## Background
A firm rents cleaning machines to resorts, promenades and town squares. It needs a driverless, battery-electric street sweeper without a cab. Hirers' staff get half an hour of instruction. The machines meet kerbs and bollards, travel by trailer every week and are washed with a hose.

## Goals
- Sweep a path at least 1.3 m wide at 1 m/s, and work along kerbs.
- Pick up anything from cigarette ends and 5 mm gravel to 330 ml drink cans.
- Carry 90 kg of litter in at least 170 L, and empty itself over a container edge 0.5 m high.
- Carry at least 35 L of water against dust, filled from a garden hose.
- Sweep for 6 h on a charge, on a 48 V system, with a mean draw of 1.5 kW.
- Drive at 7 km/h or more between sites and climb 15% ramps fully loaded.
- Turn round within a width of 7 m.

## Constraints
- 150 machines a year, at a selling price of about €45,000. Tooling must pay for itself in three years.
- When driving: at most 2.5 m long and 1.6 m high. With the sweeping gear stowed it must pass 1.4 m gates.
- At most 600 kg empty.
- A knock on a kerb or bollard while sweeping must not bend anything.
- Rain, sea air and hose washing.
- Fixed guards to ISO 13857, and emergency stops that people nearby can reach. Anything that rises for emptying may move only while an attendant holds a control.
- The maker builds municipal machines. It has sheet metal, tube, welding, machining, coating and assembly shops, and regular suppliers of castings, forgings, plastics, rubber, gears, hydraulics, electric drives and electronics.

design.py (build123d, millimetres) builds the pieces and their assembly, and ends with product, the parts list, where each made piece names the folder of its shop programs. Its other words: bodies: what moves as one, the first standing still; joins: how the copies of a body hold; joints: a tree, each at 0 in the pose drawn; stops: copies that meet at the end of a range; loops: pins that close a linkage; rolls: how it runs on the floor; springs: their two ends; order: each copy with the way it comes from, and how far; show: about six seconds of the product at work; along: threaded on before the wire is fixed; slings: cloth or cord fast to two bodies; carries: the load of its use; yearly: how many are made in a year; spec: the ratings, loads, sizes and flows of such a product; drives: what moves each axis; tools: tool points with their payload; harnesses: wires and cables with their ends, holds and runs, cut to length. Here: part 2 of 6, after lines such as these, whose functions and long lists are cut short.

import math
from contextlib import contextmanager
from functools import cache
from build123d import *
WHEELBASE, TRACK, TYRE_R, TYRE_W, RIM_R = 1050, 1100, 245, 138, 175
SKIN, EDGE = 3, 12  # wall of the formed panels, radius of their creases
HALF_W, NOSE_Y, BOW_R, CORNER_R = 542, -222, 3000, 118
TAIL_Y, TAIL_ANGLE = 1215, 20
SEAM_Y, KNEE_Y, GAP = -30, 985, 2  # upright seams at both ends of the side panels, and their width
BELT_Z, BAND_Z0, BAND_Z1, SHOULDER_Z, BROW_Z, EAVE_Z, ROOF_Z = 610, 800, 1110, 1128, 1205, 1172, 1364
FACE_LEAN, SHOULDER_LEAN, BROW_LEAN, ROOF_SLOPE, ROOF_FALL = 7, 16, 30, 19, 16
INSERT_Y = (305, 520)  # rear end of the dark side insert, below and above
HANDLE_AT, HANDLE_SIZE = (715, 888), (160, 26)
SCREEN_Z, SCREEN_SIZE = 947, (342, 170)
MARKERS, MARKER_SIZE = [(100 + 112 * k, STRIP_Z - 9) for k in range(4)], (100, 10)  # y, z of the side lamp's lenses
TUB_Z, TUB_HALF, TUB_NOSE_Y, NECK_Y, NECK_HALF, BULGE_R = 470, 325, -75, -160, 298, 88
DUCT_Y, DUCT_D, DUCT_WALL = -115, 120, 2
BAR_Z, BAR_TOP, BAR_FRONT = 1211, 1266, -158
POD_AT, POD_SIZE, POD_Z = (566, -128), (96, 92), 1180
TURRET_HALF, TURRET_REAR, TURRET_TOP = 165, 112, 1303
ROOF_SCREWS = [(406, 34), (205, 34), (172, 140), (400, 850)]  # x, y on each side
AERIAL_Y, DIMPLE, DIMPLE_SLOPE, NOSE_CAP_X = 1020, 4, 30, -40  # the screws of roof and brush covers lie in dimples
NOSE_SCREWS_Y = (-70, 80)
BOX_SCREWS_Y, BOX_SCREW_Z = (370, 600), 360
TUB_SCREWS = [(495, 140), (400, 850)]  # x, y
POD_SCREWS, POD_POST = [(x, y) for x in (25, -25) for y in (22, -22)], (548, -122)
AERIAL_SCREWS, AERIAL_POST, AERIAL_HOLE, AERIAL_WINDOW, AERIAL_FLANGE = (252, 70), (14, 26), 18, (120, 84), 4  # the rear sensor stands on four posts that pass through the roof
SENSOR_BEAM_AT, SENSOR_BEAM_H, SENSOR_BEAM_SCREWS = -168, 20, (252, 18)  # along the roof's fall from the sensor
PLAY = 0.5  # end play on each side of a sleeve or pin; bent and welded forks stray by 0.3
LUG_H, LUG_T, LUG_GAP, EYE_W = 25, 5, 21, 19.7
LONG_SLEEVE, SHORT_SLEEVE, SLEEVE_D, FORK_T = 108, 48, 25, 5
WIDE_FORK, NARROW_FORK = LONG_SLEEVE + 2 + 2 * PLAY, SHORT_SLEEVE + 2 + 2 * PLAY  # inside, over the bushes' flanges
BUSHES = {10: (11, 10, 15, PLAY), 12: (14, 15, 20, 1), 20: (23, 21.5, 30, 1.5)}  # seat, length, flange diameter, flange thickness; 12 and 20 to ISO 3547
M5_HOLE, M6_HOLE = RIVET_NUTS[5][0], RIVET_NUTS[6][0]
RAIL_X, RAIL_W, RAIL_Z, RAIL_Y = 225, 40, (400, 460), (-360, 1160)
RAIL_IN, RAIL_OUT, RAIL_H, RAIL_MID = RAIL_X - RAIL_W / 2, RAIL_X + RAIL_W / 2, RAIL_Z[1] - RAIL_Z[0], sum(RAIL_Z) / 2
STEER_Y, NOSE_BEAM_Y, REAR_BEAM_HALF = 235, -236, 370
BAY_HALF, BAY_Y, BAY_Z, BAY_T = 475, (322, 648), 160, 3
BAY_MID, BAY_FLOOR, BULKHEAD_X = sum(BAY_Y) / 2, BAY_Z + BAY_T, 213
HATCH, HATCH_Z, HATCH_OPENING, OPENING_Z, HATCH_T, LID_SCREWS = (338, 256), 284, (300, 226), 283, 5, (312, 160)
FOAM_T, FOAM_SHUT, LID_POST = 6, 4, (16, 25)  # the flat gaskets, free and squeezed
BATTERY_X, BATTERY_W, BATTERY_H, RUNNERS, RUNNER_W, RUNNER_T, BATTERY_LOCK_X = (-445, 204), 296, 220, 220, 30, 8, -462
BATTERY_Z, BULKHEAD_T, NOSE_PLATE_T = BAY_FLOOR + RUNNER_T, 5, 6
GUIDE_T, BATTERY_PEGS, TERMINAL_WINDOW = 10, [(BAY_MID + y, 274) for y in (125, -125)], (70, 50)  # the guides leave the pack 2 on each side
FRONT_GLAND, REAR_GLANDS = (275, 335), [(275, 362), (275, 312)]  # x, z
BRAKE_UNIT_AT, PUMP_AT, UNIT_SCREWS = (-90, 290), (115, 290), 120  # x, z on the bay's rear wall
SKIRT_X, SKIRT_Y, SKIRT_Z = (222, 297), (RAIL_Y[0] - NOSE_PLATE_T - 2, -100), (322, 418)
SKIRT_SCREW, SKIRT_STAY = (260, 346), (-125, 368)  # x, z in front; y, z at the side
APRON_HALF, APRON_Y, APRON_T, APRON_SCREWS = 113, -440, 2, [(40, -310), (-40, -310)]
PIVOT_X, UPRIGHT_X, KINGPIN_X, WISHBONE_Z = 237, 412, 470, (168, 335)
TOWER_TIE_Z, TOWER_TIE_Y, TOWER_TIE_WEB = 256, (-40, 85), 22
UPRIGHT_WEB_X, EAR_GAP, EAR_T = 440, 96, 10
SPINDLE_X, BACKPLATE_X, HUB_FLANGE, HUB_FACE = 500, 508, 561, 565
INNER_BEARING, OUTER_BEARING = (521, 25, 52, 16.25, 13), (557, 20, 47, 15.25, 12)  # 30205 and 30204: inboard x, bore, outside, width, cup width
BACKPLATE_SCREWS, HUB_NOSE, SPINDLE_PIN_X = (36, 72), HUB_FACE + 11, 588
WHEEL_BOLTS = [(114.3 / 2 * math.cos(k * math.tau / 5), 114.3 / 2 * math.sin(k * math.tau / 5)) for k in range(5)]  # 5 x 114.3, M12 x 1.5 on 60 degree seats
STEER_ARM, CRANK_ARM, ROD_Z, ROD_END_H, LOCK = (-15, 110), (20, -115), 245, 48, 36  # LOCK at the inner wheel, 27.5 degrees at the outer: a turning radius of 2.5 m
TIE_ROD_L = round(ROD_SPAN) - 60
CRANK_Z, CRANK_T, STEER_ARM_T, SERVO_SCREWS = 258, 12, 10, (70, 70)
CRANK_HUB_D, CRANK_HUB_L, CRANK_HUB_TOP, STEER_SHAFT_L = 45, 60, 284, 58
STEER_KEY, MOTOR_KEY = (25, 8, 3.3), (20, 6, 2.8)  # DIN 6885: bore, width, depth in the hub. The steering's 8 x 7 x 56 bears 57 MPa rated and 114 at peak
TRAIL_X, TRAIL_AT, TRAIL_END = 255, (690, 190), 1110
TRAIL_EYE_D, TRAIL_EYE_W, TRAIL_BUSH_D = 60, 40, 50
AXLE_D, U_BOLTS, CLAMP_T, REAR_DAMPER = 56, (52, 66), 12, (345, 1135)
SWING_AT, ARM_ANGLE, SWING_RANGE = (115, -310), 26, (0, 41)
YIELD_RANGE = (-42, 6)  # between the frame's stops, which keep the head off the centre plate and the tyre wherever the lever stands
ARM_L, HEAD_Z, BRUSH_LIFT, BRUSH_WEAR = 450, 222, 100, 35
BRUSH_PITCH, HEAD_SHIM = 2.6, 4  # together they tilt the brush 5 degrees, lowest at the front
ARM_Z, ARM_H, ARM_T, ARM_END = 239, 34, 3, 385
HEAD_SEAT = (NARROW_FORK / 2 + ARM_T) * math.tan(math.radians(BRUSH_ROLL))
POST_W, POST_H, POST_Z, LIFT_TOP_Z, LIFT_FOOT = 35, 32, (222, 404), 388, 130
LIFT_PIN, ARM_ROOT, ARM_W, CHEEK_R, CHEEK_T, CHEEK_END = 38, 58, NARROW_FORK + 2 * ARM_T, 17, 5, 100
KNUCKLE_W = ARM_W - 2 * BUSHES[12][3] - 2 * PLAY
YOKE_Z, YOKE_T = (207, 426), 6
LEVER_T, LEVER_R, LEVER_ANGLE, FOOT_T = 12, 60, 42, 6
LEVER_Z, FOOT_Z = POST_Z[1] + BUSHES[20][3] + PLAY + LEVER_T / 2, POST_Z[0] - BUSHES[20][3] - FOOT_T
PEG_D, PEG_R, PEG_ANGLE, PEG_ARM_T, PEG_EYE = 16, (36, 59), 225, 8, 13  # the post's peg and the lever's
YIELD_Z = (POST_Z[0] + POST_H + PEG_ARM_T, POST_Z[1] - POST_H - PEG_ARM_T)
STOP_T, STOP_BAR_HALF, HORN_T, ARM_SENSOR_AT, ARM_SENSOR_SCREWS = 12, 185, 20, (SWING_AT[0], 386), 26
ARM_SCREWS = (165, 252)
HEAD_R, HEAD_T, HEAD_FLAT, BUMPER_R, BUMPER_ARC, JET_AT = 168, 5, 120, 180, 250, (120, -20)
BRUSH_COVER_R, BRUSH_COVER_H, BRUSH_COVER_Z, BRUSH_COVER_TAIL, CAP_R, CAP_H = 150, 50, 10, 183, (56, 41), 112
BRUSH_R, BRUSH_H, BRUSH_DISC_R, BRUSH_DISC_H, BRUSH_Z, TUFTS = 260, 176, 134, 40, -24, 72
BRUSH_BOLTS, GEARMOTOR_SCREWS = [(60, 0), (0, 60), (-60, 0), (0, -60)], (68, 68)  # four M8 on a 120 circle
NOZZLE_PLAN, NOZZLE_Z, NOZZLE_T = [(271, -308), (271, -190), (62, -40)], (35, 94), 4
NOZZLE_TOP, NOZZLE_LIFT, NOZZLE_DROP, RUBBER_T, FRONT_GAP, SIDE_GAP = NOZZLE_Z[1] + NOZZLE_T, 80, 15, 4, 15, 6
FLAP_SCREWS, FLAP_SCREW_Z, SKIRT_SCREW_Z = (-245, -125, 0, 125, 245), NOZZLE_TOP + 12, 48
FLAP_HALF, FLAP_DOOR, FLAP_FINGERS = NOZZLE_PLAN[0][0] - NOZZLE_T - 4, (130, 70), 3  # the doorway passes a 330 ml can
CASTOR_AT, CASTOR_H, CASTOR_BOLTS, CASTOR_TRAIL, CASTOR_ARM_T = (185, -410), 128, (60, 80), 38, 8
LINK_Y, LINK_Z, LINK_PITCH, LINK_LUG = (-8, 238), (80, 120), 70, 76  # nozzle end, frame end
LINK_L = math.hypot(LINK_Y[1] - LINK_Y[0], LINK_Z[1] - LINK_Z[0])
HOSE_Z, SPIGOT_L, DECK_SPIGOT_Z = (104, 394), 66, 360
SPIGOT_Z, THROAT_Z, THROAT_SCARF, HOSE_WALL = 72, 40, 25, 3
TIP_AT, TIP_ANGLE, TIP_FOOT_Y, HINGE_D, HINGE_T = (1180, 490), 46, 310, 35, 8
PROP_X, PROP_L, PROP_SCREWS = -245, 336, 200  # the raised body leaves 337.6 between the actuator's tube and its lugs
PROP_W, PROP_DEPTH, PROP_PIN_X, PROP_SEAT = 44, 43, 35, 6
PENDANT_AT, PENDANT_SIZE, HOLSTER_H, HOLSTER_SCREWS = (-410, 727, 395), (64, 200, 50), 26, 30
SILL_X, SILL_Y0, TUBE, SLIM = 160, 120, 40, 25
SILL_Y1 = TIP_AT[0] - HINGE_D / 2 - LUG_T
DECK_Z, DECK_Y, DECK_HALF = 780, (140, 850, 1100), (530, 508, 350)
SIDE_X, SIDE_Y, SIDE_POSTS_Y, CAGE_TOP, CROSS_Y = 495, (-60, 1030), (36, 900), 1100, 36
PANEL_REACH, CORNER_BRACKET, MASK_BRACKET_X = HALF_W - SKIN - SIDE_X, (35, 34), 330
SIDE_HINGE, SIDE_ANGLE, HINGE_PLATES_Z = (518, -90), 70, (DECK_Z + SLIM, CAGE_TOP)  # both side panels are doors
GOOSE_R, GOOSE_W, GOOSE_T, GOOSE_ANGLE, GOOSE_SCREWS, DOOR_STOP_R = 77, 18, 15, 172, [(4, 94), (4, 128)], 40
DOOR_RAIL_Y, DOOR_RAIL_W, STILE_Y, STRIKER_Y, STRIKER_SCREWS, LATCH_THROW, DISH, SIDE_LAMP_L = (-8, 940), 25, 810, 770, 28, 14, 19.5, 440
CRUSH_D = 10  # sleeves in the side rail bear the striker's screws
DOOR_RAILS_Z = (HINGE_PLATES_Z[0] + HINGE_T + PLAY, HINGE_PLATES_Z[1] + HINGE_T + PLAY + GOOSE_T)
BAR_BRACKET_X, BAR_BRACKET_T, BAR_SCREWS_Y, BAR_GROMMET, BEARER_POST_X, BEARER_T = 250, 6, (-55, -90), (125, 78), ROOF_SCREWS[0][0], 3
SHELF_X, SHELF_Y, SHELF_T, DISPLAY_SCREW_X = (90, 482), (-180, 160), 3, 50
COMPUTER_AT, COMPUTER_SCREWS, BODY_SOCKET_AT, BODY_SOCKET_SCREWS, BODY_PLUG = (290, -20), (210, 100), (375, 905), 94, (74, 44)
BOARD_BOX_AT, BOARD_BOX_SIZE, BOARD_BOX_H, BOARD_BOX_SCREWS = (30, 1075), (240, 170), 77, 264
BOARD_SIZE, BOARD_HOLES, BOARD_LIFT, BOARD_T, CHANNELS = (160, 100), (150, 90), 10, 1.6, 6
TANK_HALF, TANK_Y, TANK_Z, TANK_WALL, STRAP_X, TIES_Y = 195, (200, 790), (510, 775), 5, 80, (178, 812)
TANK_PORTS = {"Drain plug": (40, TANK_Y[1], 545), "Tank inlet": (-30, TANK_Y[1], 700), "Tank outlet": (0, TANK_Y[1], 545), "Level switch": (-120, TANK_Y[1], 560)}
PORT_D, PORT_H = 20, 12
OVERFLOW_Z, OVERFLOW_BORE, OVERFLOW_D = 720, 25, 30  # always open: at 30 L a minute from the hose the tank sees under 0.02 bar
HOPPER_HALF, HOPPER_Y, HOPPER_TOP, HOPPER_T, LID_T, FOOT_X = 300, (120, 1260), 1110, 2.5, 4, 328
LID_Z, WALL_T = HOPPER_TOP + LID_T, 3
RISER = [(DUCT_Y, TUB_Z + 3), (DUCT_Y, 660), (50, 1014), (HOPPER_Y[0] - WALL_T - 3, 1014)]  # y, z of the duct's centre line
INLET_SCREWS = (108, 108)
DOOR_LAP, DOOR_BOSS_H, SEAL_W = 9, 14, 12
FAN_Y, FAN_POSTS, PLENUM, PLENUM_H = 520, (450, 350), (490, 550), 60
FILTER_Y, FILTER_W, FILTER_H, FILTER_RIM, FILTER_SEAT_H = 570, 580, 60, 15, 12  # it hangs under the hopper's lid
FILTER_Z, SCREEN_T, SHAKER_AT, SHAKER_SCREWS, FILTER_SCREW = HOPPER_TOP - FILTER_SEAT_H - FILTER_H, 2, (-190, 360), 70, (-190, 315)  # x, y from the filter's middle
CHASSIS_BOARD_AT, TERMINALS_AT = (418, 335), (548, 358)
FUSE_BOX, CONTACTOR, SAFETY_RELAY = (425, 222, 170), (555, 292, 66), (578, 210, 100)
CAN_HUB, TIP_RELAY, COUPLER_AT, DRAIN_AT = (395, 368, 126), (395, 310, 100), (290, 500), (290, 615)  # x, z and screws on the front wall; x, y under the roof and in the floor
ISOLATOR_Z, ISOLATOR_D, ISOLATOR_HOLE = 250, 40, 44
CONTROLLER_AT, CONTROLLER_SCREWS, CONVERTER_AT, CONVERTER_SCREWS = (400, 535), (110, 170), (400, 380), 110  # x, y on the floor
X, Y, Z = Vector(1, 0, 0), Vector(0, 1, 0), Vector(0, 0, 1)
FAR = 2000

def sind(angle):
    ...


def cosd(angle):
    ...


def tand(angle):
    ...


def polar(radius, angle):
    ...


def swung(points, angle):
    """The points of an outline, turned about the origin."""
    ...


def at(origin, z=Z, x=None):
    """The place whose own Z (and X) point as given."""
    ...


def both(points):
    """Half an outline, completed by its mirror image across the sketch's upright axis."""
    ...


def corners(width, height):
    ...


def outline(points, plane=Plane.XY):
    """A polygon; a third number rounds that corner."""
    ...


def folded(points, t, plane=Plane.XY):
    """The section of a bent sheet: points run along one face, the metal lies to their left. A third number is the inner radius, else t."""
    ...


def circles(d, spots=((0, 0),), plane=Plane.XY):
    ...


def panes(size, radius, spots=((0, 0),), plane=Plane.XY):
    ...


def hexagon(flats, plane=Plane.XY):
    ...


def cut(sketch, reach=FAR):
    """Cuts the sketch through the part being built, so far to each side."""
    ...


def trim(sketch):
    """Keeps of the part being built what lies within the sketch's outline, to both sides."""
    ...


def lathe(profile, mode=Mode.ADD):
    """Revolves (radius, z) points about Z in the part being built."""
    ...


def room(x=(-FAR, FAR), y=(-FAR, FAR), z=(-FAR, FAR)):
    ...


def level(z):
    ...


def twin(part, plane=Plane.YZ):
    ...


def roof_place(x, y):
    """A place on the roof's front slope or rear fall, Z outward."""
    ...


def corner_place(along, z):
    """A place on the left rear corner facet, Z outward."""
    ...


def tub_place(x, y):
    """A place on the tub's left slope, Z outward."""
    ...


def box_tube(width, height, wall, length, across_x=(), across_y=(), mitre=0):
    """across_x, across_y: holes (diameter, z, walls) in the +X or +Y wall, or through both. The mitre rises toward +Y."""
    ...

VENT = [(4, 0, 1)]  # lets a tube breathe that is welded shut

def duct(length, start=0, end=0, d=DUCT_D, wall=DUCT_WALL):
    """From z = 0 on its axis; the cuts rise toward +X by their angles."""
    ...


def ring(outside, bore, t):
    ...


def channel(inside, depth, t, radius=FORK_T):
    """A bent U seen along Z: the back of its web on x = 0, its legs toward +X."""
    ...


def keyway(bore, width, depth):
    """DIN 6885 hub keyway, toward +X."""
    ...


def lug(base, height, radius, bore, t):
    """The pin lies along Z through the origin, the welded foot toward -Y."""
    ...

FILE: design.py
# ======== Frame
def make_rail():
    middle = sum(RAIL_Y) / 2
    return box_tube(RAIL_H, RAIL_W, 3, RAIL_Y[1] - RAIL_Y[0], across_x=[(M6_HOLE, y - middle, 1) for y in NOSE_SCREWS_Y])


def make_cross_member():
    return box_tube(RAIL_W, RAIL_H, 3, 2 * RAIL_IN, across_x=VENT)


def make_rear_member():
    return box_tube(RAIL_W, RAIL_H, 3, 2 * REAR_BEAM_HALF, across_x=[(M6_HOLE, x, 1) for x, _ in either((0, 0), UNIT_SCREWS) + either((PROP_X, 0), PROP_SCREWS)])


def make_safety_strut():
    """Stowed on the rear member. For work under the raised body it is laid over a tip actuator's rod and pinned behind it."""
    with BuildPart() as piece:
        extrude(channel(PROP_W, PROP_DEPTH, 3, 3), PROP_L / 2 - PROP_SEAT, both=True)
        cut(circles(6.6, [(0, s * PROP_SCREWS / 2) for s in (1, -1)], Plane.YZ))
        cut(circles(6.2, [(PROP_PIN_X, 0)], Plane.XZ))
    return piece.part


def strut_seat(slot, radius):
    half = PROP_W / 2 + 7
    side = [(LUG_T, slot / 2, radius), (PROP_DEPTH - 4, slot / 2), (PROP_DEPTH, slot / 2 + 1), (PROP_DEPTH, half, 3), (0, half, 3)]
    with BuildPart() as seat:
        extrude(outline(side + [(u, -v, *r) for u, v, *r in side[::-1]]), PROP_SEAT)
    return seat.part


def make_strut_foot():
    """Forks round the rod and stands on the end of the actuator's tube."""
    return strut_seat(26, 12)


def make_strut_head():
    """Forks round the flats of the rod's eye, so both lugs bear on it with their whole thickness."""
    return strut_seat(EYE_W + 0.8, 2)


def make_nose_beam():
    return box_tube(TUBE, TUBE, 3, 2 * RAIL_OUT)


def either(middle, pitch):
    """Two points, a pitch apart along the sketch's first axis."""
    return [(middle[0] + s * pitch / 2, middle[1]) for s in (1, -1)]


def around(middle, size):
    return [(middle[0] + u, middle[1] + v) for u, v in corners(*size)]


def make_bay():
    """The trough across the frame: battery on the right, cabinet on the left."""
    (y0, y1), top, lip = BAY_Y, RAIL_Z[0], 30
    with BuildPart() as bay:
        extrude(folded([(y0 + lip, top), (y0, top), (y0, BAY_Z), (y1, BAY_Z), (y1, top), (y1 - lip, top)], BAY_T, Plane.YZ), BAY_HALF, both=True)
        cut(circles(32.5, [FRONT_GLAND], Plane.XZ.offset(-y0)), 10)
        cut(circles(32.5, REAR_GLANDS, Plane.XZ.offset(-y1)), 10)
        cut(circles(M6_HOLE, either(BRAKE_UNIT_AT, UNIT_SCREWS) + either(PUMP_AT, UNIT_SCREWS), Plane.XZ.offset(-y1)), 10)
        cut(circles(M5_HOLE, around(CONTROLLER_AT, CONTROLLER_SCREWS) + either(CONVERTER_AT, CONVERTER_SCREWS), level(BAY_Z)), 10)
        cut(circles(M5_HOLE, [p for unit in (CAN_HUB, TIP_RELAY) for p in either(unit, unit[2])], Plane.XZ.offset(-y0)), 10)
        cut(circles(22, [DRAIN_AT], level(BAY_Z)), 10)
    return bay.part


def make_bulkhead():
    y0, y1, top = BAY_Y[0] + BAY_T, BAY_Y[1] - BAY_T, RAIL_Z[0]
    with BuildPart() as wall:
        extrude(outline([(y0, BAY_FLOOR, 5), (y1, BAY_FLOOR, 5), (y1, top - BAY_T, 5), (y1 - 28, top - BAY_T), (y1 - 28, top), (y0 + 28, top), (y0 + 28, top - BAY_T), (y0, top - BAY_T, 5)]), -BULKHEAD_T)
        cut(panes(TERMINAL_WINDOW, 6, [TERMINALS_AT]))
        cut(circles(8, BATTERY_PEGS))
        cut(circles(3, around(CHASSIS_BOARD_AT, BOARD_HOLES)))
        cut(circles(5, [p for unit in (FUSE_BOX, CONTACTOR, SAFETY_RELAY) for p in either(unit, unit[2])]))
    return wall.part


def make_cabinet_roof():
    """Seam welded all round."""
    half, rail = (BAY_Y[1] - BAY_Y[0]) / 2 - 12, RAIL_OUT - 0.7  # it reaches under the rail's round edge
    with BuildPart() as roof:
        extrude(outline([(rail, -half), (BAY_HALF, -half), (BAY_HALF, half), (rail, half)]), 2)
    return roof.part


def make_terminal_seal():
    with BuildPart() as seal:
        extrude(panes([v + 14 for v in TERMINAL_WINDOW], 12), FOAM_T)  # drawn free; the pack squeezes it against the bulkhead
        cut(panes(TERMINAL_WINDOW, 6))
    return seal.part


def battery_bar(t):
    (x0, x1), half = (-BAY_HALF, BATTERY_X[1] - 10), RUNNER_W / 2
    with BuildPart() as bar:
        extrude(outline([(x0, -half), (x1, -half), (x1, half), (x0, half)]), t)
    return bar.part


def make_battery_guide():
    return battery_bar(GUIDE_T)


def make_battery_runner():
    with BuildPart() as runner:
        add(battery_bar(RUNNER_T))
        cut(circles(6, [(BATTERY_LOCK_X, 0)]))
    return runner.part


def hatch_ring(t, holes):
    with BuildPart() as piece:
        extrude(panes(HATCH, 10), t)
        cut(panes(HATCH_OPENING, 3, [(0, OPENING_Z - HATCH_Z)]))
        cut(circles(holes, corners(*LID_SCREWS)))
    return piece.part


def make_bay_frame():
    """Welded on each end of the bay: a flat face for the lid."""
    return hatch_ring(HATCH_T, 5)


def make_lid_gasket():
    return hatch_ring(FOAM_T, 8)  # drawn free; the lid squeezes it down to the spacers


def lid_posts():
    return [(y - BAY_MID, BOX_SCREW_Z - HATCH_Z) for y in BOX_SCREWS_Y]


def make_bay_lid():
    with BuildPart() as lid:
        extrude(panes(HATCH, 10), BAY_T)
        cut(circles(5.5, corners(*LID_SCREWS)))
        cut(circles(LID_POST[0] + 0.1, lid_posts()))
    return lid.part


def make_battery_lid():
    with BuildPart() as lid:
        add(make_bay_lid())
        cut(circles(ISOLATOR_HOLE, [(0, ISOLATOR_Z - HATCH_Z)]))
    return lid.part


def make_lid_post():
    """Its thread is blind, so the side box's screw lets no water in."""
    return tapped_post(*LID_POST, 6, 5, 15)


def make_tower():
    """Hangs under the rail and carries both wishbones."""
    low = WISHBONE_Z[0] - 20
    with BuildPart() as tower:
        extrude(channel(WIDE_FORK, PIVOT_X + 17 - RAIL_IN, FORK_T).moved(Pos(0, 0, low)), RAIL_Z[0] - low)
        cut(circles(12.1, [(PIVOT_X - RAIL_IN, z) for z in WISHBONE_Z], Plane.XZ))
    return tower.part


def make_tower_plate():
    """Closes the tower between the wishbones, against the twist of braking."""
    with BuildPart() as plate:
        Box(WIDE_FORK, WISHBONE_Z[1] - WISHBONE_Z[0] - 40, FORK_T)
    return plate.part


def make_tower_tie():
    """Joins both towers over the nozzle's links and takes the 2.5 kN that would spread them. The nozzle's actuator passes through it."""
    (front, rear), half = TOWER_TIE_Y, WIDE_FORK / 2 - FORK_T
    with BuildPart() as tie:
        extrude(outline(both([(75, front, 40), (170, -half, 40), (RAIL_IN, -half), (RAIL_IN, half), (170, half, 40), (75, rear, 40)])), FORK_T)
        cut(panes((126, rear - front - 2 * TOWER_TIE_WEB), 12, [(0, (front + rear) / 2)]))
    return tie.part


def make_pendant_bracket():
    x, y, _ = PENDANT_AT
    with BuildPart() as bracket:
        extrude(folded([(x, y + 30), (x, y - 48, 6), (-RAIL_OUT, y - 48)], LUG_T), 22, both=True)
        cut(circles(5, either((y, 0), HOLSTER_SCREWS), Plane.YZ))
    return bracket.part


def make_hanger():
    reach = TRAIL_AT[0] - BAY_Y[1]
    with BuildPart() as hanger:
        extrude(channel(NARROW_FORK, reach + 18, FORK_T), 100, both=True)
        trim(outline([(-1, -24), (reach + 18, -24, 12), (reach + 18, 14, 12), (32, 85), (-1, 85)], Plane.XZ))
        cut(circles(12.1, [(reach, 0)], Plane.XZ))
    return hanger.part


def link_fork(reach):
    with BuildPart() as fork:
        extrude(channel(WIDE_FORK, reach + 16, FORK_T, 8).moved(Pos(0, 0, -17)), LINK_PITCH + 34)
        cut(circles(12.1, [(reach, 0), (reach, LINK_PITCH)], Plane.XZ))
    return fork.part


def make_link_fork():
    return link_fork(BAY_Y[0] - LINK_Y[1])


def make_servo_plate():
    with BuildPart() as plate:
        extrude(panes((150, 110), 8), -6)
        cut(circles(9, corners(*SERVO_SCREWS)))
    return plate.part


def make_swing_yoke():
    """Carries the swing pins of both brush arms."""
    (low, top), back, front = YOKE_Z, NOSE_BEAM_Y - TUBE / 2, SWING_AT[1] - 22
    with BuildPart() as yoke:
        extrude(folded([(front, low), (back, low, 8), (back, top, 8), (front, top)], YOKE_T, Plane.YZ), FAR / 4, both=True)
        trim(outline(both([(SWING_AT[0] + 22, front, 20), (SWING_AT[0] + 22, back + 1)])))
        cut(circles(20, both([SWING_AT])))
        cut(circles(6, APRON_SCREWS))
        cut(panes((70, 56), 10, [(0, 331)], Plane.XZ))  # way for the loom
        cut(circles(4, both(either(ARM_SENSOR_AT, ARM_SENSOR_SCREWS)), Plane.XZ))
    return yoke.part


def make_stop_bar():
    """Lies behind the yoke and takes a knock from ahead into the frame."""
    with BuildPart() as bar:
        extrude(outline(both([(STOP_BAR_HALF, 0), (STOP_BAR_HALF, 20, 6), (SWING_AT[0] + 22, 40, 20)])), STOP_T / 2, both=True)
    return bar.part


def make_stop_block():
    """Stands inside the yoke; the lower peg arm meets it when the arm is pushed right in."""
    reach = NOSE_BEAM_Y - TUBE / 2 - YOKE_T - inner_stop().Y
    with BuildPart() as block:
        extrude(outline([(-8, 0), (-8, -reach, 2), (8, -reach, 2), (24, 0)]), STOP_T / 2, both=True)
    return block.part


def inner_stop():
    return Vector(SWING_AT) + Vector(polar(PEG_R[0], PEG_ANGLE - ARM_ANGLE + YIELD_RANGE[0])) + Y * PEG_EYE


def make_yoke_gusset():
    drop = RAIL_Z[0] - TUBE - POST_Z[0] - (HORN_T + STOP_T) / 2
    with BuildPart() as gusset:
        extrude(outline([(0, 0), (0, -drop), (30, -drop), (36, -8), (36, 0)]), LUG_T / 2, both=True)
    return gusset.part


def make_spigot_plate():
    with BuildPart() as plate:
        extrude(outline(both([(85, NOSE_BEAM_Y), (85, -RAIL_W / 2)])), LUG_T)
        cut(circles(DUCT_D + 0.4, [(0, DUCT_Y)]))
    return plate.part


def make_deck_spigot():
    return duct(RAIL_Z[1] - 3 - DECK_SPIGOT_Z)


def make_deck_flange():
    return ring(DUCT_D + 32, DUCT_D - 2 * DUCT_WALL, 3)


def make_duct_seal():
    return ring(DUCT_D + 30, DUCT_D, 15)  # drawn free; the body squeezes it to 10


def make_body_pad():
    with BuildPart() as pad:
        extrude(panes((50, 30), 3), TUB_Z - RAIL_Z[1])
    return pad.part


def make_nose_plate():
    with BuildPart() as plate:
        extrude(outline([(RAIL_IN, RAIL_Z[1] - 6), (RAIL_IN, RAIL_Z[0]), (RAIL_OUT - 8, RAIL_Z[0] - 20), (RAIL_OUT - 8, SKIRT_Z[0] + 8, 4), (SKIRT_X[1] - 8, SKIRT_Z[0] + 8, 4), (SKIRT_X[1] - 8, RAIL_Z[0] + 10),
                         (RAIL_OUT, RAIL_Z[1] - 6)]), NOSE_PLATE_T / 2, both=True)
        cut(circles(6, [SKIRT_SCREW]))
    return plate.part


def make_skirt_stay():
    with BuildPart() as stay:
        extrude(folded([(SKIRT_X[1] - 2, SKIRT_STAY[1] - 18), (SKIRT_X[1] - 2, RAIL_Z[0]), (RAIL_IN + 10, RAIL_Z[0])], 3, Plane.XZ), 18, both=True)
        cut(circles(M6_HOLE, [(0, SKIRT_STAY[1])], Plane.YZ))
    return stay.part


@cache
def make_nose_skirt_left():
    (x0, x1), (y0, y1) = SKIRT_X, SKIRT_Y
    with BuildPart() as skirt:
        extrude(folded([(x0, y0), (x1, y0), (x1, y1)], 2, level(SKIRT_Z[0])), SKIRT_Z[1] - SKIRT_Z[0])
        cut(circles(6.6, [SKIRT_SCREW], Plane.XZ))
        cut(circles(7, [SKIRT_STAY], Plane.YZ))
    return skirt.part


def make_nose_skirt_right():
    return twin(make_nose_skirt_left())


def make_centre_plate():
    """Its two flanges, are screwed over and under the swing yoke."""
    low, top, back = YOKE_Z[0] - APRON_T, YOKE_Z[1] + APRON_T, APRON_SCREWS[0][1] + 15
    with BuildPart() as plate:
        extrude(folded([(back, top), (APRON_Y, top), (APRON_Y, low), (back, low)], APRON_T, Plane.YZ), APRON_HALF, both=True)
        cut(circles(6.6, APRON_SCREWS))
        add(room((-25, 25), (-FAR, APRON_Y + 70), (top - 14, FAR)), mode=Mode.SUBTRACT)  # clears the nose camera
        cut(panes((36, 36), 4, both([SWING_AT])))
    return plate.part


# ======== Front corner and steering
def wishbone_plate(window):
    root, tip, wide, slim = SLEEVE_D / 2, UPRIGHT_X - PIVOT_X - SLEEVE_D / 2, LONG_SLEEVE / 2 - 2, SHORT_SLEEVE / 2 - 3
    with BuildPart() as arm:
        extrude(outline([(root, -wide), (100, -wide, 40), (tip - 14, -slim, 10), (tip, -slim), (tip, slim), (tip - 14, slim, 10), (100, wide, 40), (root, wide)]), 5, both=True)
        cut(panes((83, window), 20, [(65, 0)]))
    return arm.part


def make_upper_wishbone():
    return wishbone_plate(68)  # the spring passes through it


def make_lower_wishbone():
    return wishbone_plate(44)


def make_upright():
    reach, low = UPRIGHT_WEB_X - UPRIGHT_X, WISHBONE_Z[0] - 17
    with BuildPart() as upright:
        extrude(channel(NARROW_FORK, reach + 16, FORK_T, 8).moved(Pos(0, 0, low)), WISHBONE_Z[1] + 17 - low)
        cut(circles(12.1, [(reach, z) for z in WISHBONE_Z], Plane.XZ))
    return upright.part


def make_kingpin_ear():
    return lug(48, KINGPIN_X - UPRIGHT_WEB_X, 21, 20, EAR_T)


def bushed_bar(width, height, length, off=0):
    """A bar with a 20 pin's way along Z and a reamed bush seat at each end; the bar lies off toward +X."""
    with BuildPart() as bar:
        with Locations((off, 0)):
            Box(width, height, length)
        cut(circles(BUSHES[20][0]))
    return bar.part


def make_knuckle_boss():
    return bushed_bar(50, 40, EAR_GAP - 2 * BUSHES[20][3] - 2 * PLAY, SPINDLE_X - KINGPIN_X - 25)


def make_steering_arm():
    """Its heel is the lock stop: it meets the upright's leg."""
    (u, v), leg = STEER_ARM, NARROW_FORK / 2 + FORK_T
    with BuildPart() as arm:
        extrude(outline([(-2, 20), (24, 20), (24, 52, 20), (u + 14, v + 16, 12), (u - 17, v + 16, 12), *swung([(-55, leg), (-45, leg)], -LOCK), (-2, 44, 10)]), STEER_ARM_T / 2, both=True)
        cut(circles(10.1, [STEER_ARM]))
    return arm.part


def spindle_profile():
    inner, outer, nut = INNER_BEARING[0], OUTER_BEARING[0], OUTER_BEARING[0] + 14
    return [(0, SPINDLE_X), (49, SPINDLE_X), (49, BACKPLATE_X), (20, BACKPLATE_X), (20, inner - 1), (19, inner), (12.49, inner), (12.49, inner + 17), (9.99, outer - 3), (9.99, nut - 0.5), (9.5, nut), (8, nut),
            (8, nut + 22), (7, nut + 23), (0, nut + 23)]  # seats g6


def make_spindle():
    with BuildPart() as spindle:
        lathe(spindle_profile())
        cut(circles(8, corners(*BACKPLATE_SCREWS)))
        cut(circles(4, [(0, SPINDLE_PIN_X)], Plane.YZ))
    return spindle.part


def hub_profile():
    back, front, cup, nose = BACKPLATE_X + 4, HUB_NOSE, INNER_BEARING[0] + INNER_BEARING[3], OUTER_BEARING[0]
    return [(26.5, back), (33, back), (33, HUB_FLANGE - 16), (37, HUB_FLANGE - 12), (69, HUB_FLANGE - 12), (69, HUB_FLANGE), (30, HUB_FLANGE), (30, front - 1), (29, front), (24, front), (23.49, front - 0.5),
            (23.49, nose), (20.5, nose), (20.5, nose - 6), (22.5, nose - 8), (22.5, cup), (25.99, cup), (25.99, back + 0.5)]  # cup seats N7


def make_hub():
    with BuildPart() as hub:
        lathe(hub_profile())
        cut(circles(12, WHEEL_BOLTS))
    return hub.part


def make_steering_crank():
    u, v = CRANK_ARM
    with BuildPart() as crank:
        extrude(outline([(-35, -u - 16, 32), (-v + 15, -u - 16, 14), (-v + 15, u + 16, 14), (-35, u + 16, 32)]), CRANK_T)
        cut(circles(CRANK_HUB_D + 0.2))
        cut(circles(10.1, [(-v, u), (-v, -u)]))
    return crank.part


def crank_hub_profile():
    r, bore, step = CRANK_HUB_D / 2, STEER_KEY[0] / 2, CRANK_Z + CRANK_T - CRANK_HUB_TOP
    return [(bore, -0.5), (bore + 0.5, 0), (r + 4, 0), (r + 4, step), (r, step), (r, 1 - CRANK_HUB_L), (r - 1, -CRANK_HUB_L), (bore + 0.5, -CRANK_HUB_L), (bore, 0.5 - CRANK_HUB_L)]


def make_crank_hub():
    """Welded into the crank up to its step, then reamed and broached."""
    with BuildPart() as hub:
        lathe(crank_hub_profile())
        cut(keyway(*STEER_KEY))
    return hub.part


def make_tie_rod():
    with BuildPart() as rod:
        extrude(hexagon(18), TIE_ROD_L / 2, both=True)
        for s in (1, -1):
            lathe([(r, s * (TIE_ROD_L / 2 - z)) for r, z in tapped_blind(10, 8.5, 24)], Mode.SUBTRACT)
    return rod.part


def tapped_blind(d, core, depth):
    """Radius and depth of a tapped hole, with the drill's run-out and point."""
    return [(0, 0), (d / 2, 0), (d / 2, depth), (core / 2, depth), (core / 2, depth + 5), (0, depth + 5 + core / 2 / tand(59))]


# ======== Rear suspension
def make_trailing_arm():
    return box_tube(TUBE, TUBE, 3, TRAIL_END - TRAIL_AT[0] - TRAIL_EYE_D / 2 - LUG_T)


def make_trailing_eye():
    return ring(TRAIL_EYE_D, TRAIL_BUSH_D, TRAIL_EYE_W)


def make_clamp_plate():
    u, v = REAR_DAMPER[0] - TRAIL_X, REAR_DAMPER[1] - WHEELBASE
    with BuildPart() as plate:
        extrude(outline([(-44, -51, 10), (44, -51, 10), (u + 26, v - 25, 10), (u + 26, v + 24, 10), (u - 30, v + 24, 10), (-44, 51, 10)]), CLAMP_T / 2, both=True)
        cut(circles(11, corners(*U_BOLTS)))
    return plate.part


# ======== Brush arm
def make_swing_post():
    """Two of these, joined by the peg arms and the spring peg, make the post; the yield spring stands between them."""
    return bushed_bar(POST_W, POST_W, POST_H)


def peg_plate(reach, bore, t):
    half = POST_W / 2
    with BuildPart() as plate:
        with BuildSketch():
            Circle(half)
            SlotCenterPoint((reach / 2, 0), (reach, 0), 2 * PEG_EYE)
        extrude(amount=t)
        cut(circles(bore))
        cut(circles(PEG_D, [(reach, 0)]))
    return plate.part


def make_peg_arm():
    return peg_plate(PEG_R[0], 24, PEG_ARM_T)


def make_lever_foot():
    return peg_plate(PEG_R[1], BUSHES[20][0], FOOT_T)


def round_bar(d, length):
    with BuildPart() as bar:
        extrude(circles(d), length)
    return bar.part


def make_spring_peg():
    return round_bar(PEG_D, YIELD_Z[1] - YIELD_Z[0] + 2 * PEG_ARM_T)


def make_mandrel():
    return ring(30, 21, YIELD_Z[1] - YIELD_Z[0] - PLAY)


def make_stop_arm():
    """A horn on the post, which reaches round the yoke's edge and meets the stop bar."""
    half, bar, tip = POST_W / 2, NOSE_BEAM_Y - TUBE / 2 - SWING_AT[1], STOP_BAR_HALF - SWING_AT[0]
    face = swung([(tip, bar - 22, 8), (tip, bar, 3), (tip - 18, bar), (26, bar - 2, 2), (24, bar - YOKE_T - 2, 2), (-8, bar - YOKE_T - 2, 12)], ARM_ANGLE - YIELD_RANGE[1])
    with BuildPart() as arm:
        extrude(outline([(-half, half), (12, half), (12, 31, 4), (20, 37, 4), *face]), HORN_T / 2, both=True)
    return arm.part


def make_stop_peg():
    return round_bar(PEG_D, LEVER_Z + LEVER_T / 2 - FOOT_Z)


def make_swing_lever():
    with BuildPart() as lever:
        with BuildSketch():
            Circle(22)
            for end in (polar(LEVER_R, LEVER_ANGLE), polar(PEG_R[1], PEG_ANGLE)):
                SlotCenterPoint((end[0] / 2, end[1] / 2), end, 2 * PEG_EYE)
        extrude(amount=LEVER_T / 2, both=True)
        cut(circles(BUSHES[20][0]))
        cut(circles(8, [polar(LEVER_R, LEVER_ANGLE)]))
        cut(circles(PEG_D, [polar(PEG_R[1], PEG_ANGLE)]))
    return lever.part


def make_brush_arm():
    half, top, low, heel = ARM_W / 2, ARM_Z + ARM_H / 2, ARM_Z - ARM_H / 2, ARM_L - HEAD_FLAT - 2
    seat = lambda s: (s, HEAD_Z + HEAD_SEAT + (ARM_L - s) * tand(BRUSH_PITCH))
    with BuildPart() as arm:
        extrude(folded([(half, low), (half, top), (-half, top), (-half, low)], ARM_T, Plane.YZ), ARM_END)
        trim(outline([(ARM_ROOT, low), (heel, low), seat(heel), seat(ARM_END), (ARM_END, top + 1), (ARM_ROOT, top + 1)], Plane.XZ))
        cut(panes((54, 28), 8, [(LIFT_FOOT - 9, 0)]))
        cut(circles(10.1, [(LIFT_FOOT, ARM_Z)], Plane.XZ))
        cut(circles(M6_HOLE, [(s, 0) for s in ARM_SCREWS]))
    return arm.part


def make_arm_knuckle():
    """Welded all round to the post's face; the arm pin lies along Z."""
    with BuildPart() as block:
        with Locations((POST_W - LIFT_PIN, 0)):
            Box(POST_W, SLEEVE_D, KNUCKLE_W)
        cut(circles(BUSHES[12][0]))
    return block.part


def make_arm_cheek():
    """Laps the arm's side."""
    reach, top = CHEEK_END - LIFT_PIN, ARM_H / 2 - 10
    with BuildPart() as cheek:
        with BuildSketch():
            Circle(CHEEK_R)
            add(outline([(0, -CHEEK_R), (reach, -CHEEK_R, 4), (reach, top, 4), (0, top)]))
        extrude(amount=CHEEK_T / 2, both=True)
        cut(circles(12.1))
    return cheek.part


def make_head_plate():
    with BuildPart() as plate:
        extrude(circles(2 * HEAD_R), -HEAD_T)
        add(room(x=(-HEAD_FLAT, FAR)), mode=Mode.INTERSECT)
        cut(circles(50.3))
        cut(circles(5, corners(*GEARMOTOR_SCREWS)))
        cut(circles(10.5, [polar(JET_AT[0], s * JET_AT[1]) for s in (1, -1)]))  # one plate serves both sides
    return plate.part


def make_head_shim():
    with BuildPart() as shim:
        extrude(panes((ARM_END - ARM_L + HEAD_FLAT - 2, 12), 2), HEAD_SHIM)
    return shim.part


def tapped_post(outside, length, d, core, depth):
    with BuildPart() as post:
        extrude(circles(outside), length)
        lathe([(r, length - z) for r, z in tapped_blind(d, core, depth)], Mode.SUBTRACT)
    return post.part


def make_cover_post():
    return tapped_post(12, BRUSH_COVER_H - DIMPLE - SKIN, 6, 5, 14)


def brush_hub_profile():
    return [(10, -8.5), (10.5, -8), (20, -8), (20, -11), (72, -11), (72, BRUSH_Z), (20.4, BRUSH_Z), (20.4, -35), (19.4, -36), (10.5, -36), (10, -35.5)]


def make_brush_hub():
    with BuildPart() as hub:
        lathe(brush_hub_profile())
        cut(keyway(*MOTOR_KEY))
        cut(circles(8, BRUSH_BOLTS))
    return hub.part


# ======== Nozzle
def nozzle_line(radius):
    """The nozzle wall's outside, from its left front end round the rear to the right."""
    (x0, y0), *rest = NOZZLE_PLAN
    return both([(x0, y0), *((x, y, radius) for x, y in rest)])


def skirt_screw_places(proud=0):
    """On the nozzle wall's outside, Z outward."""
    line = [Vector(p[:2]) for p in nozzle_line(0)]
    return [at(a + (b - a) * f + Z * SKIRT_SCREW_Z, (b - a).cross(Z)) * Pos(0, 0, proud) for a, b, spots in zip(line, line[1:], ((0.3,), (0.2, 0.8), (), (0.2, 0.8), (0.7,))) for f in spots]


def make_nozzle_wall():
    with BuildPart() as wall:
        extrude(folded(nozzle_line(NOZZLE_T + 2), NOZZLE_T, level(NOZZLE_Z[0])), NOZZLE_Z[1] - NOZZLE_Z[0])
        with Locations(*skirt_screw_places()):
            Cylinder(5.5 / 2, 20, mode=Mode.SUBTRACT)
    return wall.part


def make_nozzle_skirt():
    with BuildPart() as skirt:
        extrude(folded(nozzle_line(2 * NOZZLE_T + 2)[::-1], RUBBER_T, level(SIDE_GAP)), SKIRT_SCREW_Z + 10 - SIDE_GAP)
        with Locations(*skirt_screw_places()):
            Cylinder(5.5 / 2, 20, mode=Mode.SUBTRACT)
    return skirt.part


def make_nozzle_top():
    with BuildPart() as top:
        extrude(outline(nozzle_line(2 * NOZZLE_T + 2)), NOZZLE_T)
        cut(circles(DUCT_D + 0.2, [(0, DUCT_Y)]))
    return top.part


def make_nozzle_lip():
    """Stands on the top plate, so that the mouth keeps its whole height."""
    with BuildPart() as lip:
        extrude(outline(both([(FLAP_HALF, NOZZLE_TOP), (FLAP_HALF, FLAP_SCREW_Z + 12, 4)]), Plane.XZ), -NOZZLE_T)
        cut(circles(5.5, [(x, FLAP_SCREW_Z) for x in FLAP_SCREWS], Plane.XZ))
    return lip.part


def make_nozzle_flap():
    """Slit into fingers, which swing in between the nozzle's walls."""
    wide, high = FLAP_DOOR
    slits = both([(wide / 2 - 1.5 + (FLAP_HALF - wide / 2) * k / FLAP_FINGERS, 0) for k in range(FLAP_FINGERS)])
    with BuildPart() as flap:
        extrude(outline(both([(wide / 2, high), (wide / 2, FRONT_GAP), (FLAP_HALF, FRONT_GAP, 4), (FLAP_HALF, FLAP_SCREW_Z + 12, 4)]), Plane.XZ), RUBBER_T)
        cut(panes((3, 2 * NOZZLE_Z[1]), 1.4, slits, Plane.XZ))
        cut(circles(5.5, [(x, FLAP_SCREW_Z) for x in FLAP_SCREWS], Plane.XZ))
    return flap.part


def make_nozzle_spigot():
    return duct(SPIGOT_L)

def make_nozzle_throat():
    """Reaches down into the point of the skirt's V: 11 above the road behind, 69 in front for a can.
    The air passes under its rim, 0.0146 m2, at 16 m/s sweeping and 21 at full fan."""
    return duct(NOZZLE_Z[1] - THROAT_Z, THROAT_SCARF, d=DUCT_D + 2 * HOSE_WALL, wall=HOSE_WALL)


def make_nozzle_fork():
    return link_fork(LINK_Y[0] - NOZZLE_PLAN[-1][1])


def make_castor_block():
    return box_tube(60, CASTOR_H - NOZZLE_TOP, 3, 72)


def make_castor_arm():
    with BuildPart() as arm:
        extrude(outline(both([(42, -52, 8), (42, 165, 4)])), CASTOR_ARM_T)
        cut(circles(9, corners(*CASTOR_BOLTS)))
    return arm.part


def link_plate():
    with BuildPart() as link:
        extrude(outline([(SLEEVE_D / 2, -46), (LINK_L - SLEEVE_D / 2, -46), (LINK_L - SLEEVE_D / 2, 46), (SLEEVE_D / 2, 46)]), 3, both=True)
    return link.part


def make_nozzle_link():
    with BuildPart() as link:
        add(link_plate())
        cut(panes((170, 44), 20, [(LINK_L / 2, 0)]))  # the actuator's rod passes through it
    return link.part


def make_lower_link():
    with BuildPart() as link:
        add(link_plate())
        cut(panes((64, LUG_GAP), 4, [(LINK_LUG + 8, 0)]))  # takes the rod's nose as the nozzle floats up
        cut(panes((86, 52), 20, [(176, 0)]))
    return link.part


# ======== Cage of the tipping body
def make_sill():
    return box_tube(TUBE, TUBE, 3, SILL_Y1 - SILL_Y0)


def make_sill_tie():
    return box_tube(TUBE, TUBE, 3, 2 * SILL_X - TUBE, across_y=[(M6_HOLE, s * STRAP_X, 1) for s in (1, -1)])


def make_deck_post():
    return box_tube(TUBE, TUBE, 2, DECK_Z - TUB_Z - 2 * TUBE, across_x=VENT)


def deck_beam(half):
    return box_tube(TUBE, TUBE, 3, 2 * half, across_y=[(M6_HOLE, s * FOOT_X, 1) for s in (1, -1)])


def make_front_beam():
    return deck_beam(DECK_HALF[0])


def make_middle_beam():
    return deck_beam(DECK_HALF[1])


def make_tail_beam():
    return deck_beam(DECK_HALF[2])


def corner_bracket_place(z):
    """X toward the rear cover's corner facet, origin on its inside."""
    face = Plane(corner_place(CORNER_BRACKET[0], z))
    return at(face.origin - face.z_dir * SKIN, Z, face.z_dir)


def corner_reach():
    return (corner_bracket_place(0).position.X - SIDE_X) / cosd(TAIL_ANGLE)


def corner_screw_y():
    return (corner_bracket_place(0) * Pos(-corner_reach(), 0)).position.Y


def striker_screws(y):
    return either((y, DECK_Z + SLIM / 2), STRIKER_SCREWS)


def make_side_rail():
    middle = sum(SIDE_Y) / 2
    return box_tube(SLIM, SLIM, 2.5, SIDE_Y[1] - SIDE_Y[0], across_x=[(M6_HOLE, corner_screw_y() - middle, 1)], across_y=[(CRUSH_D + 0.2, y - middle, 2) for y, _ in striker_screws(STRIKER_Y)])


def make_side_post():
    return box_tube(SLIM, SLIM, 2.5, CAGE_TOP - DECK_Z - 2 * SLIM, across_x=VENT)


def mask_bracket_place(z):
    """X toward the front mask, origin on its inside at that height."""
    lean = max(z - BAND_Z0, 0) * tand(FACE_LEAN)
    radius = BOW_R + EDGE - SKIN - 0.1
    out = Vector(MASK_BRACKET_X, -math.sqrt(radius ** 2 - MASK_BRACKET_X ** 2))
    return at(Vector(0, NOSE_Y + EDGE + lean + BOW_R, z) + out, Z, out)


def mask_reach():
    place = Plane(mask_bracket_place(CAGE_TOP + SLIM))
    return (place.origin.Y - CROSS_Y) / place.x_dir.Y


def cross_tube_screws():
    """For the display's bracket and the mask's stay."""
    return DISPLAY_SCREW_X, (mask_bracket_place(CAGE_TOP + SLIM) * Pos(-mask_reach(), 0)).position.X


def make_cross_tube():
    return box_tube(SLIM, SLIM, 2.5, 2 * SIDE_X + SLIM, across_y=[(M6_HOLE, s * x, 1) for x in cross_tube_screws() for s in (1, -1)])


def bearer_post_length():
    return (roof_place(0, CROSS_Y).position.Z - (DIMPLE + SKIN + BEARER_T) / cosd(ROOF_SLOPE)) - CAGE_TOP - SLIM


def make_bearer_post():
    return box_tube(SLIM, SLIM, 2.5, bearer_post_length(), across_x=VENT, mitre=ROOF_SLOPE)


def roof_post_top():
    return (roof_place(*ROOF_SCREWS[-1]) * Pos(0, 0, -DIMPLE - SKIN - BEARER_T)).position


def make_roof_post():
    return box_tube(SLIM, SLIM, 2.5, roof_post_top().Z - DECK_Z, across_x=VENT, mitre=-ROOF_FALL)


def make_roof_pad():
    with BuildPart() as pad:
        extrude(panes((TUBE, TUBE), 4), -BEARER_T)
        cut(circles(M6_HOLE))
    return pad.part


def make_roof_bearer():
    """Lies under the roof's front slope; its origin is over the cross tube."""
    along = lambda y: (y - CROSS_Y) / cosd(ROOF_SLOPE)
    with BuildPart() as bearer:
        extrude(outline(both([(TURRET_HALF + 8, along(TURRET_REAR + 8), 8), (TURRET_HALF + 8, -24, 4), (425, -24, 4), (425, 24, 4), (240, 24, 20), (200, along(160), 10)])), -BEARER_T)
        cut(circles(M6_HOLE, both([(x, along(y)) for x, y in ROOF_SCREWS[:-1]])))
    return bearer.part


def make_sensor_beam():
    """Ties the two roof posts and carries the rear sensor's bearer."""
    with BuildPart() as beam:
        add(box_tube(TUBE, SENSOR_BEAM_H, 2.5, 2 * ROOF_SCREWS[-1][0] - SLIM))
        extrude(circles(M6_HOLE, corners(*SENSOR_BEAM_SCREWS[::-1]), Plane.XZ), -SENSOR_BEAM_H, mode=Mode.SUBTRACT)
    return beam.part


def make_sensor_bearer():
    """A tray under the roof's tail; its floor's top is z = 0, with the origin under the sensor."""
    half, front, rear = AERIAL_SCREWS[0] / 2 + 22, SENSOR_BEAM_AT - TUBE / 2, 62
    with BuildPart() as tray:
        extrude(folded([(-half, 18), (-half, -BEARER_T, 4), (half, -BEARER_T, 4), (half, 18)], BEARER_T, Plane.XZ.offset(-rear)), rear - front)
        cut(panes((AERIAL_SCREWS[0] - 36, 170), 20, [(0, -39)]))
        cut(circles(6.6, around((0, SENSOR_BEAM_AT), SENSOR_BEAM_SCREWS)))
    return tray.part


def make_sensor_post():
    return tapped_post(*AERIAL_POST, 6, 5, 15)


def make_bar_bracket():
    back = CROSS_Y - SLIM / 2
    with BuildPart() as bracket:
        extrude(folded([(back, CAGE_TOP + 5), (back, BROW_Z, 8), (BAR_SCREWS_Y[1] - 15, BROW_Z)], BAR_BRACKET_T, Plane.YZ), 30, both=True)
        cut(circles(6, [(0, y) for y in BAR_SCREWS_Y]))
    return bracket.part


def make_bar_gusset():
    back, top, front, low = CROSS_Y - SLIM / 2 - BAR_BRACKET_T, BROW_Z - BAR_BRACKET_T, BAR_SCREWS_Y[1] - 5, CAGE_TOP + 8
    with BuildPart() as gusset:
        extrude(outline([(back, low), (back, top - 10), (back - 10, top), (front, top), (front, top - 8), (back - 8, low)]), LUG_T / 2, both=True)
    return gusset.part


def make_shelf():
    (x0, x1), (y0, y1) = SHELF_X, SHELF_Y
    screw = (mask_bracket_place(DECK_Z) * Pos(-PANEL_REACH, 0)).position
    with BuildPart() as plate:
        extrude(outline([(x0, y0, 10), (x1 - 60, y0), (x1 + 0.5, y0 + 60), (x1 + 0.5, y1), (HOPPER_HALF + 60, y1), (HOPPER_HALF + 60, HOPPER_Y[0] - 8), (x0, HOPPER_Y[0] - 8, 10)]), SHELF_T / 2, both=True)
        cut(circles(M6_HOLE, [(screw.X, screw.Y)]))
        cut(circles(M5_HOLE, around(COMPUTER_AT, COMPUTER_SCREWS)))
    return plate.part


def make_socket_plate():
    beam = BODY_SOCKET_AT[1] - DECK_Y[1]
    with BuildPart() as plate:
        extrude(outline(both([(58, -32, 6), (58, 30, 4), (44, beam - TUBE / 2), (44, beam + 10, 4)])), LUG_T)
        cut(panes(BODY_PLUG, 0.5))
        cut(circles(5, either((0, 0), BODY_SOCKET_SCREWS)))
    return plate.part


def tub_bracket(x):
    place = tub_place(x, 0) * Pos(0, 0, -SKIN)
    toe, heel = ((place * Pos(u, 0)).position for u in (-18, 26))
    with BuildPart() as bracket:
        extrude(folded([(toe.X, toe.Z), (heel.X, heel.Z), (heel.X, DECK_Z - TUBE)], 3, Plane.XZ), 18, both=True)
        cut(circles(M6_HOLE, plane=Plane(place)), 10)
    return bracket.part


def make_front_tub_bracket():
    return tub_bracket(TUB_SCREWS[0][0])


def make_rear_tub_bracket():
    return tub_bracket(TUB_SCREWS[1][0])


def bonded_bracket(reach, lean=0):
    """Its leg is bonded to a panel at x = 0; its foot lies on z = 0 and takes a screw at -reach."""
    with BuildPart() as bracket:
        extrude(folded([(45 * tand(lean), -45), (-3 * tand(lean), 3), (-reach - 14, 3)], 3, Plane.XZ), 20, both=True)
        cut(circles(7, [(-reach, 0)]))
    return bracket.part


def make_panel_bracket():
    return bonded_bracket(PANEL_REACH)


def make_corner_bracket():
    return bonded_bracket(corner_reach())


def make_mask_stay():
    return bonded_bracket(mask_reach(), FACE_LEAN)


def screen_place():
    """The middle of the display's glass, Z outward, Y up."""
    return at((0, NOSE_Y + (SCREEN_Z - BAND_Z0) * tand(FACE_LEAN) + 2, SCREEN_Z), (0, -cosd(FACE_LEAN), sind(FACE_LEAN)), X)


def make_display_bracket():
    back, top = screen_place() * Pos(0, 0, -35), CAGE_TOP + SLIM + 3
    low = (back * Pos(0, -65)).position
    with BuildPart() as bracket:
        extrude(folded([(CROSS_Y + 14, top), (low.Y + (top - low.Z) * tand(FACE_LEAN), top), (low.Y, low.Z)], 3, Plane.YZ), 70, both=True)
        cut(circles(6.6, both([(DISPLAY_SCREW_X, CROSS_Y)])))
        cut(circles(4.5, corners(100, 100), Plane(back)), 10)  # VESA 100
    return bracket.part


def make_side_insert():
    with BuildPart() as insert:
        extrude(outline([(SEAM_Y, BAND_Z0 + GAP), (INSERT_Y[0], BAND_Z0 + GAP, 20), (INSERT_Y[1] + 15, BAND_Z1, 6), (SEAM_Y, BAND_Z1)]), SKIN / 2, both=True)
        cut(panes([v - 4 for v in MARKER_SIZE], 2, MARKERS))
    return insert.part


def make_side_marker():
    with BuildPart() as marker:
        extrude(panes(MARKER_SIZE, 3), SKIN)
    return marker.part


def door_stop():
    """The screw whose head the gooseneck meets when the door is open."""
    return polar(DOOR_STOP_R, GOOSE_ANGLE - SIDE_ANGLE - math.degrees(math.asin((GOOSE_W / 2 + 5) / DOOR_STOP_R)))


def make_hinge_plate():
    rail = SIDE_X - SLIM / 2 - SIDE_HINGE[0]
    with BuildPart() as plate:
        extrude(outline([(10, -10, 9), (14, 50, 6), (-12, 85, 3), (rail, 85, 3), (rail, 28, 10), (-9, -10, 9)]), HINGE_T / 2, both=True)
        cut(circles(8))
        cut(circles(6, [door_stop()]))
    return plate.part


def make_gooseneck():
    """Swings the door out round the front mask's edge."""
    u, last = GOOSE_SCREWS[-1]
    with BuildPart() as neck:
        with BuildSketch():
            Circle(11)
            SlotCenterPoint(polar(GOOSE_R / 2, GOOSE_ANGLE), (0, 0), GOOSE_W)
            with BuildLine(mode=Mode.PRIVATE) as bow:
                CenterArc((0, 0), GOOSE_R, 86, GOOSE_ANGLE - 86)
            SlotArc(bow.edge(), GOOSE_W)
            add(outline([(u - 12, GOOSE_R - 6, 4), (u + 10, GOOSE_R - 6, 4), (u + 10, last + 12, 4), (u - 12, last + 12, 4)]))
        extrude(amount=GOOSE_T / 2, both=True)
        cut(circles(BUSHES[10][0]))
        cut(circles(6.6, GOOSE_SCREWS))
    return neck.part


def make_door_rail():
    """Bonded along the door at x = 0. It has holes at both ends, so one piece serves above and below."""
    half = (DOOR_RAIL_Y[1] - DOOR_RAIL_Y[0]) / 2
    with BuildPart() as rail:
        extrude(folded([(0, -27), (0, 3), (-DOOR_RAIL_W, 3)], 3, Plane.XZ), half, both=True)
        cut(circles(M6_HOLE, [(SIDE_HINGE[0] + u - HALF_W + SKIN, s * (SIDE_HINGE[1] + v - sum(DOOR_RAIL_Y) / 2)) for u, v in GOOSE_SCREWS for s in (1, -1)]))
    return rail.part


def make_door_stile():
    half = (DOOR_RAILS_Z[1] - DOOR_RAILS_Z[0]) / 2
    with BuildPart() as stile:
        extrude(outline(both([(half - 28, 0), (half - 28, 3), (half - 4, 3), (half, 7), (half, DOOR_RAIL_W)])), WALL_T / 2, both=True)
    return stile.part


def make_striker():
    with BuildPart() as striker:
        extrude(outline(both([(25, DECK_Z + 2), (25, HANDLE_AT[1] + 27, 4)])), LUG_T / 2, both=True)
        cut(circles(6, striker_screws(0)))
    return striker.part


def make_bar_core():
    (px, py), (pw, pd) = POD_AT, POD_SIZE
    with BuildPart() as core:
        extrude(outline(both([(TURRET_HALF, BAR_FRONT - 3), (px - pw / 2, BAR_FRONT - 1), (px - pw / 2 + 8, py - pd / 2, 10), (px + pw / 2, py - pd / 2, 27), (px + pw / 2, py + pd / 2, 27), (px - 22, py + pd / 2),
                              (px - 22, SEAM_Y - 1, 7), (TURRET_HALF, SEAM_Y - 1), (TURRET_HALF, TURRET_REAR, 8)])), BAR_Z - BROW_Z)
        cut(circles(7, both([(BAR_BRACKET_X, y) for y in BAR_SCREWS_Y])))
        cut(circles(14, both([(px + 4, py)])))
        cut(circles(4.5, both([(px + u, py + v) for u, v in POD_SCREWS])))
        cut(circles(5, either((0, -95), 160)))
        cut(circles(30, [BAR_GROMMET]))
    return core.part


def make_pod_post():
    return tapped_post(12, BAR_TOP + 4 - SKIN - BAR_Z, 6, 5, 16)


# ======== Tank, hopper, filter and fan
def tank_form(inset=0):
    """A rounded box with three stiffening grooves all round."""
    (y0, y1), (low, top) = TANK_Y, TANK_Z
    rows = [(y0 + inset, 0), *((y0 + (y1 - y0) * k / 4 + y, d) for k in (1, 2, 3) for y, d in ((-28, 0), (-8, 6), (8, 6), (28, 0))), (y1 - inset, 0)]
    with BuildPart() as tank:
        loft([panes((2 * (TANK_HALF - inset - d), top - low - 2 * (inset + d)), 30 - inset - d, [(0, (low + top) / 2)], Plane.XZ.offset(-y)) for y, d in rows], ruled=True)
        ends = tank.edges().group_by(Axis.Y)
        fillet(ends[0] + ends[-1], 20 - inset)
    return tank.part


def make_tank():
    with BuildPart() as tank:
        add(tank_form())
        add(tank_form(TANK_WALL), mode=Mode.SUBTRACT)
        for x, y, z in TANK_PORTS.values():
            cut(circles(PORT_D, [(x, z)], Plane.XZ.offset(-y)), 10)
        cut(circles(OVERFLOW_BORE, [(0, OVERFLOW_Z)], Plane.XZ.offset(-TANK_Y[0])), 10)
    return tank.part


def make_tank_strap():
    (y0, y1), (low, top) = TANK_Y, TANK_Z
    with BuildPart() as strap:
        extrude(folded([(TIES_Y[0] - 14, low), (y0, low), (y0, top, 20), (y1, top, 20), (y1, low), (TIES_Y[1] + 14, low)], 2, Plane.YZ), 15, both=True)
        cut(circles(7, [(0, y) for y in TIES_Y]))
    return strap.part


def make_hopper_trough():
    with BuildPart() as trough:
        extrude(folded([(-HOPPER_HALF, HOPPER_TOP), (-HOPPER_HALF, DECK_Z, 3), (HOPPER_HALF, DECK_Z, 3), (HOPPER_HALF, HOPPER_TOP)], HOPPER_T, Plane.XZ.offset(-HOPPER_Y[1])), HOPPER_Y[1] - HOPPER_Y[0])
    return trough.part


def make_hopper_front():
    with BuildPart() as wall:
        extrude(outline(both([(HOPPER_HALF, DECK_Z, 5), (HOPPER_HALF, HOPPER_TOP)]), Plane.XZ), WALL_T)
        cut(circles(DUCT_D - 2 * DUCT_WALL, [(0, RISER[-1][1])], Plane.XZ))
        cut(circles(M6_HOLE, around((0, RISER[-1][1]), INLET_SCREWS), Plane.XZ))
    return wall.part


def make_hopper_lid():
    """Its slots lead the clean air to the fan, and guard the fan's eye when the filter is out: 8 wide and 70 from the impeller, where ISO 13857 asks 20."""
    with BuildPart() as lid:
        with BuildSketch():
            add(outline(both([(HOPPER_HALF, HOPPER_Y[0] - WALL_T), (HOPPER_HALF, HOPPER_Y[1])])))
            with Locations((0, FILTER_Y)):
                with GridLocations(208, 18, 2, 29):
                    Rectangle(192, 8, mode=Mode.SUBTRACT)
                with Locations(SHAKER_AT):
                    Circle(12.5 / 2, mode=Mode.SUBTRACT)
        extrude(amount=LID_T)
        cut(circles(M6_HOLE, lid_screws()))
    return lid.part


def lid_screws():
    """For the filter's shaker, and for the board's box."""
    return either((SHAKER_AT[0], FILTER_Y + SHAKER_AT[1]), SHAKER_SCREWS) + either(BOARD_BOX_AT, BOARD_BOX_SCREWS)


def make_filter_guide():
    """Four of these under the lid make the face on which the filter's lips seal; a fifth is its stop."""
    with BuildPart() as guide:
        Box(FILTER_RIM, FILTER_SEAT_H, FILTER_W - FILTER_RIM)
    return guide.part


def make_plenum_wall():
    """Half of the clean air's chamber between the lid and the fan."""
    w, d = (v / 2 for v in PLENUM)
    with BuildPart() as wall:
        extrude(folded([(0, -d), (w, -d, 4), (w, d, 4), (0, d)], WALL_T), PLENUM_H - FOAM_SHUT)
    return wall.part


def make_plenum_seal():
    with BuildPart() as seal:
        extrude(panes([v - WALL_T + SEAL_W for v in PLENUM], 11), FOAM_T)  # drawn free; the fan's screws squeeze it to 4
        cut(panes([v - WALL_T - SEAL_W for v in PLENUM], 3))
    return seal.part


def make_baffle():
    """Turns the stream down, so that litter and spray drop out before the screen."""
    with BuildPart() as baffle:
        extrude(folded([(HOPPER_Y[0] + 220, RISER[-1][1] - DUCT_D / 2), (HOPPER_Y[0] + 70, HOPPER_TOP), (HOPPER_Y[0] + 30, HOPPER_TOP)], WALL_T, Plane.YZ), 150, both=True)
    return baffle.part
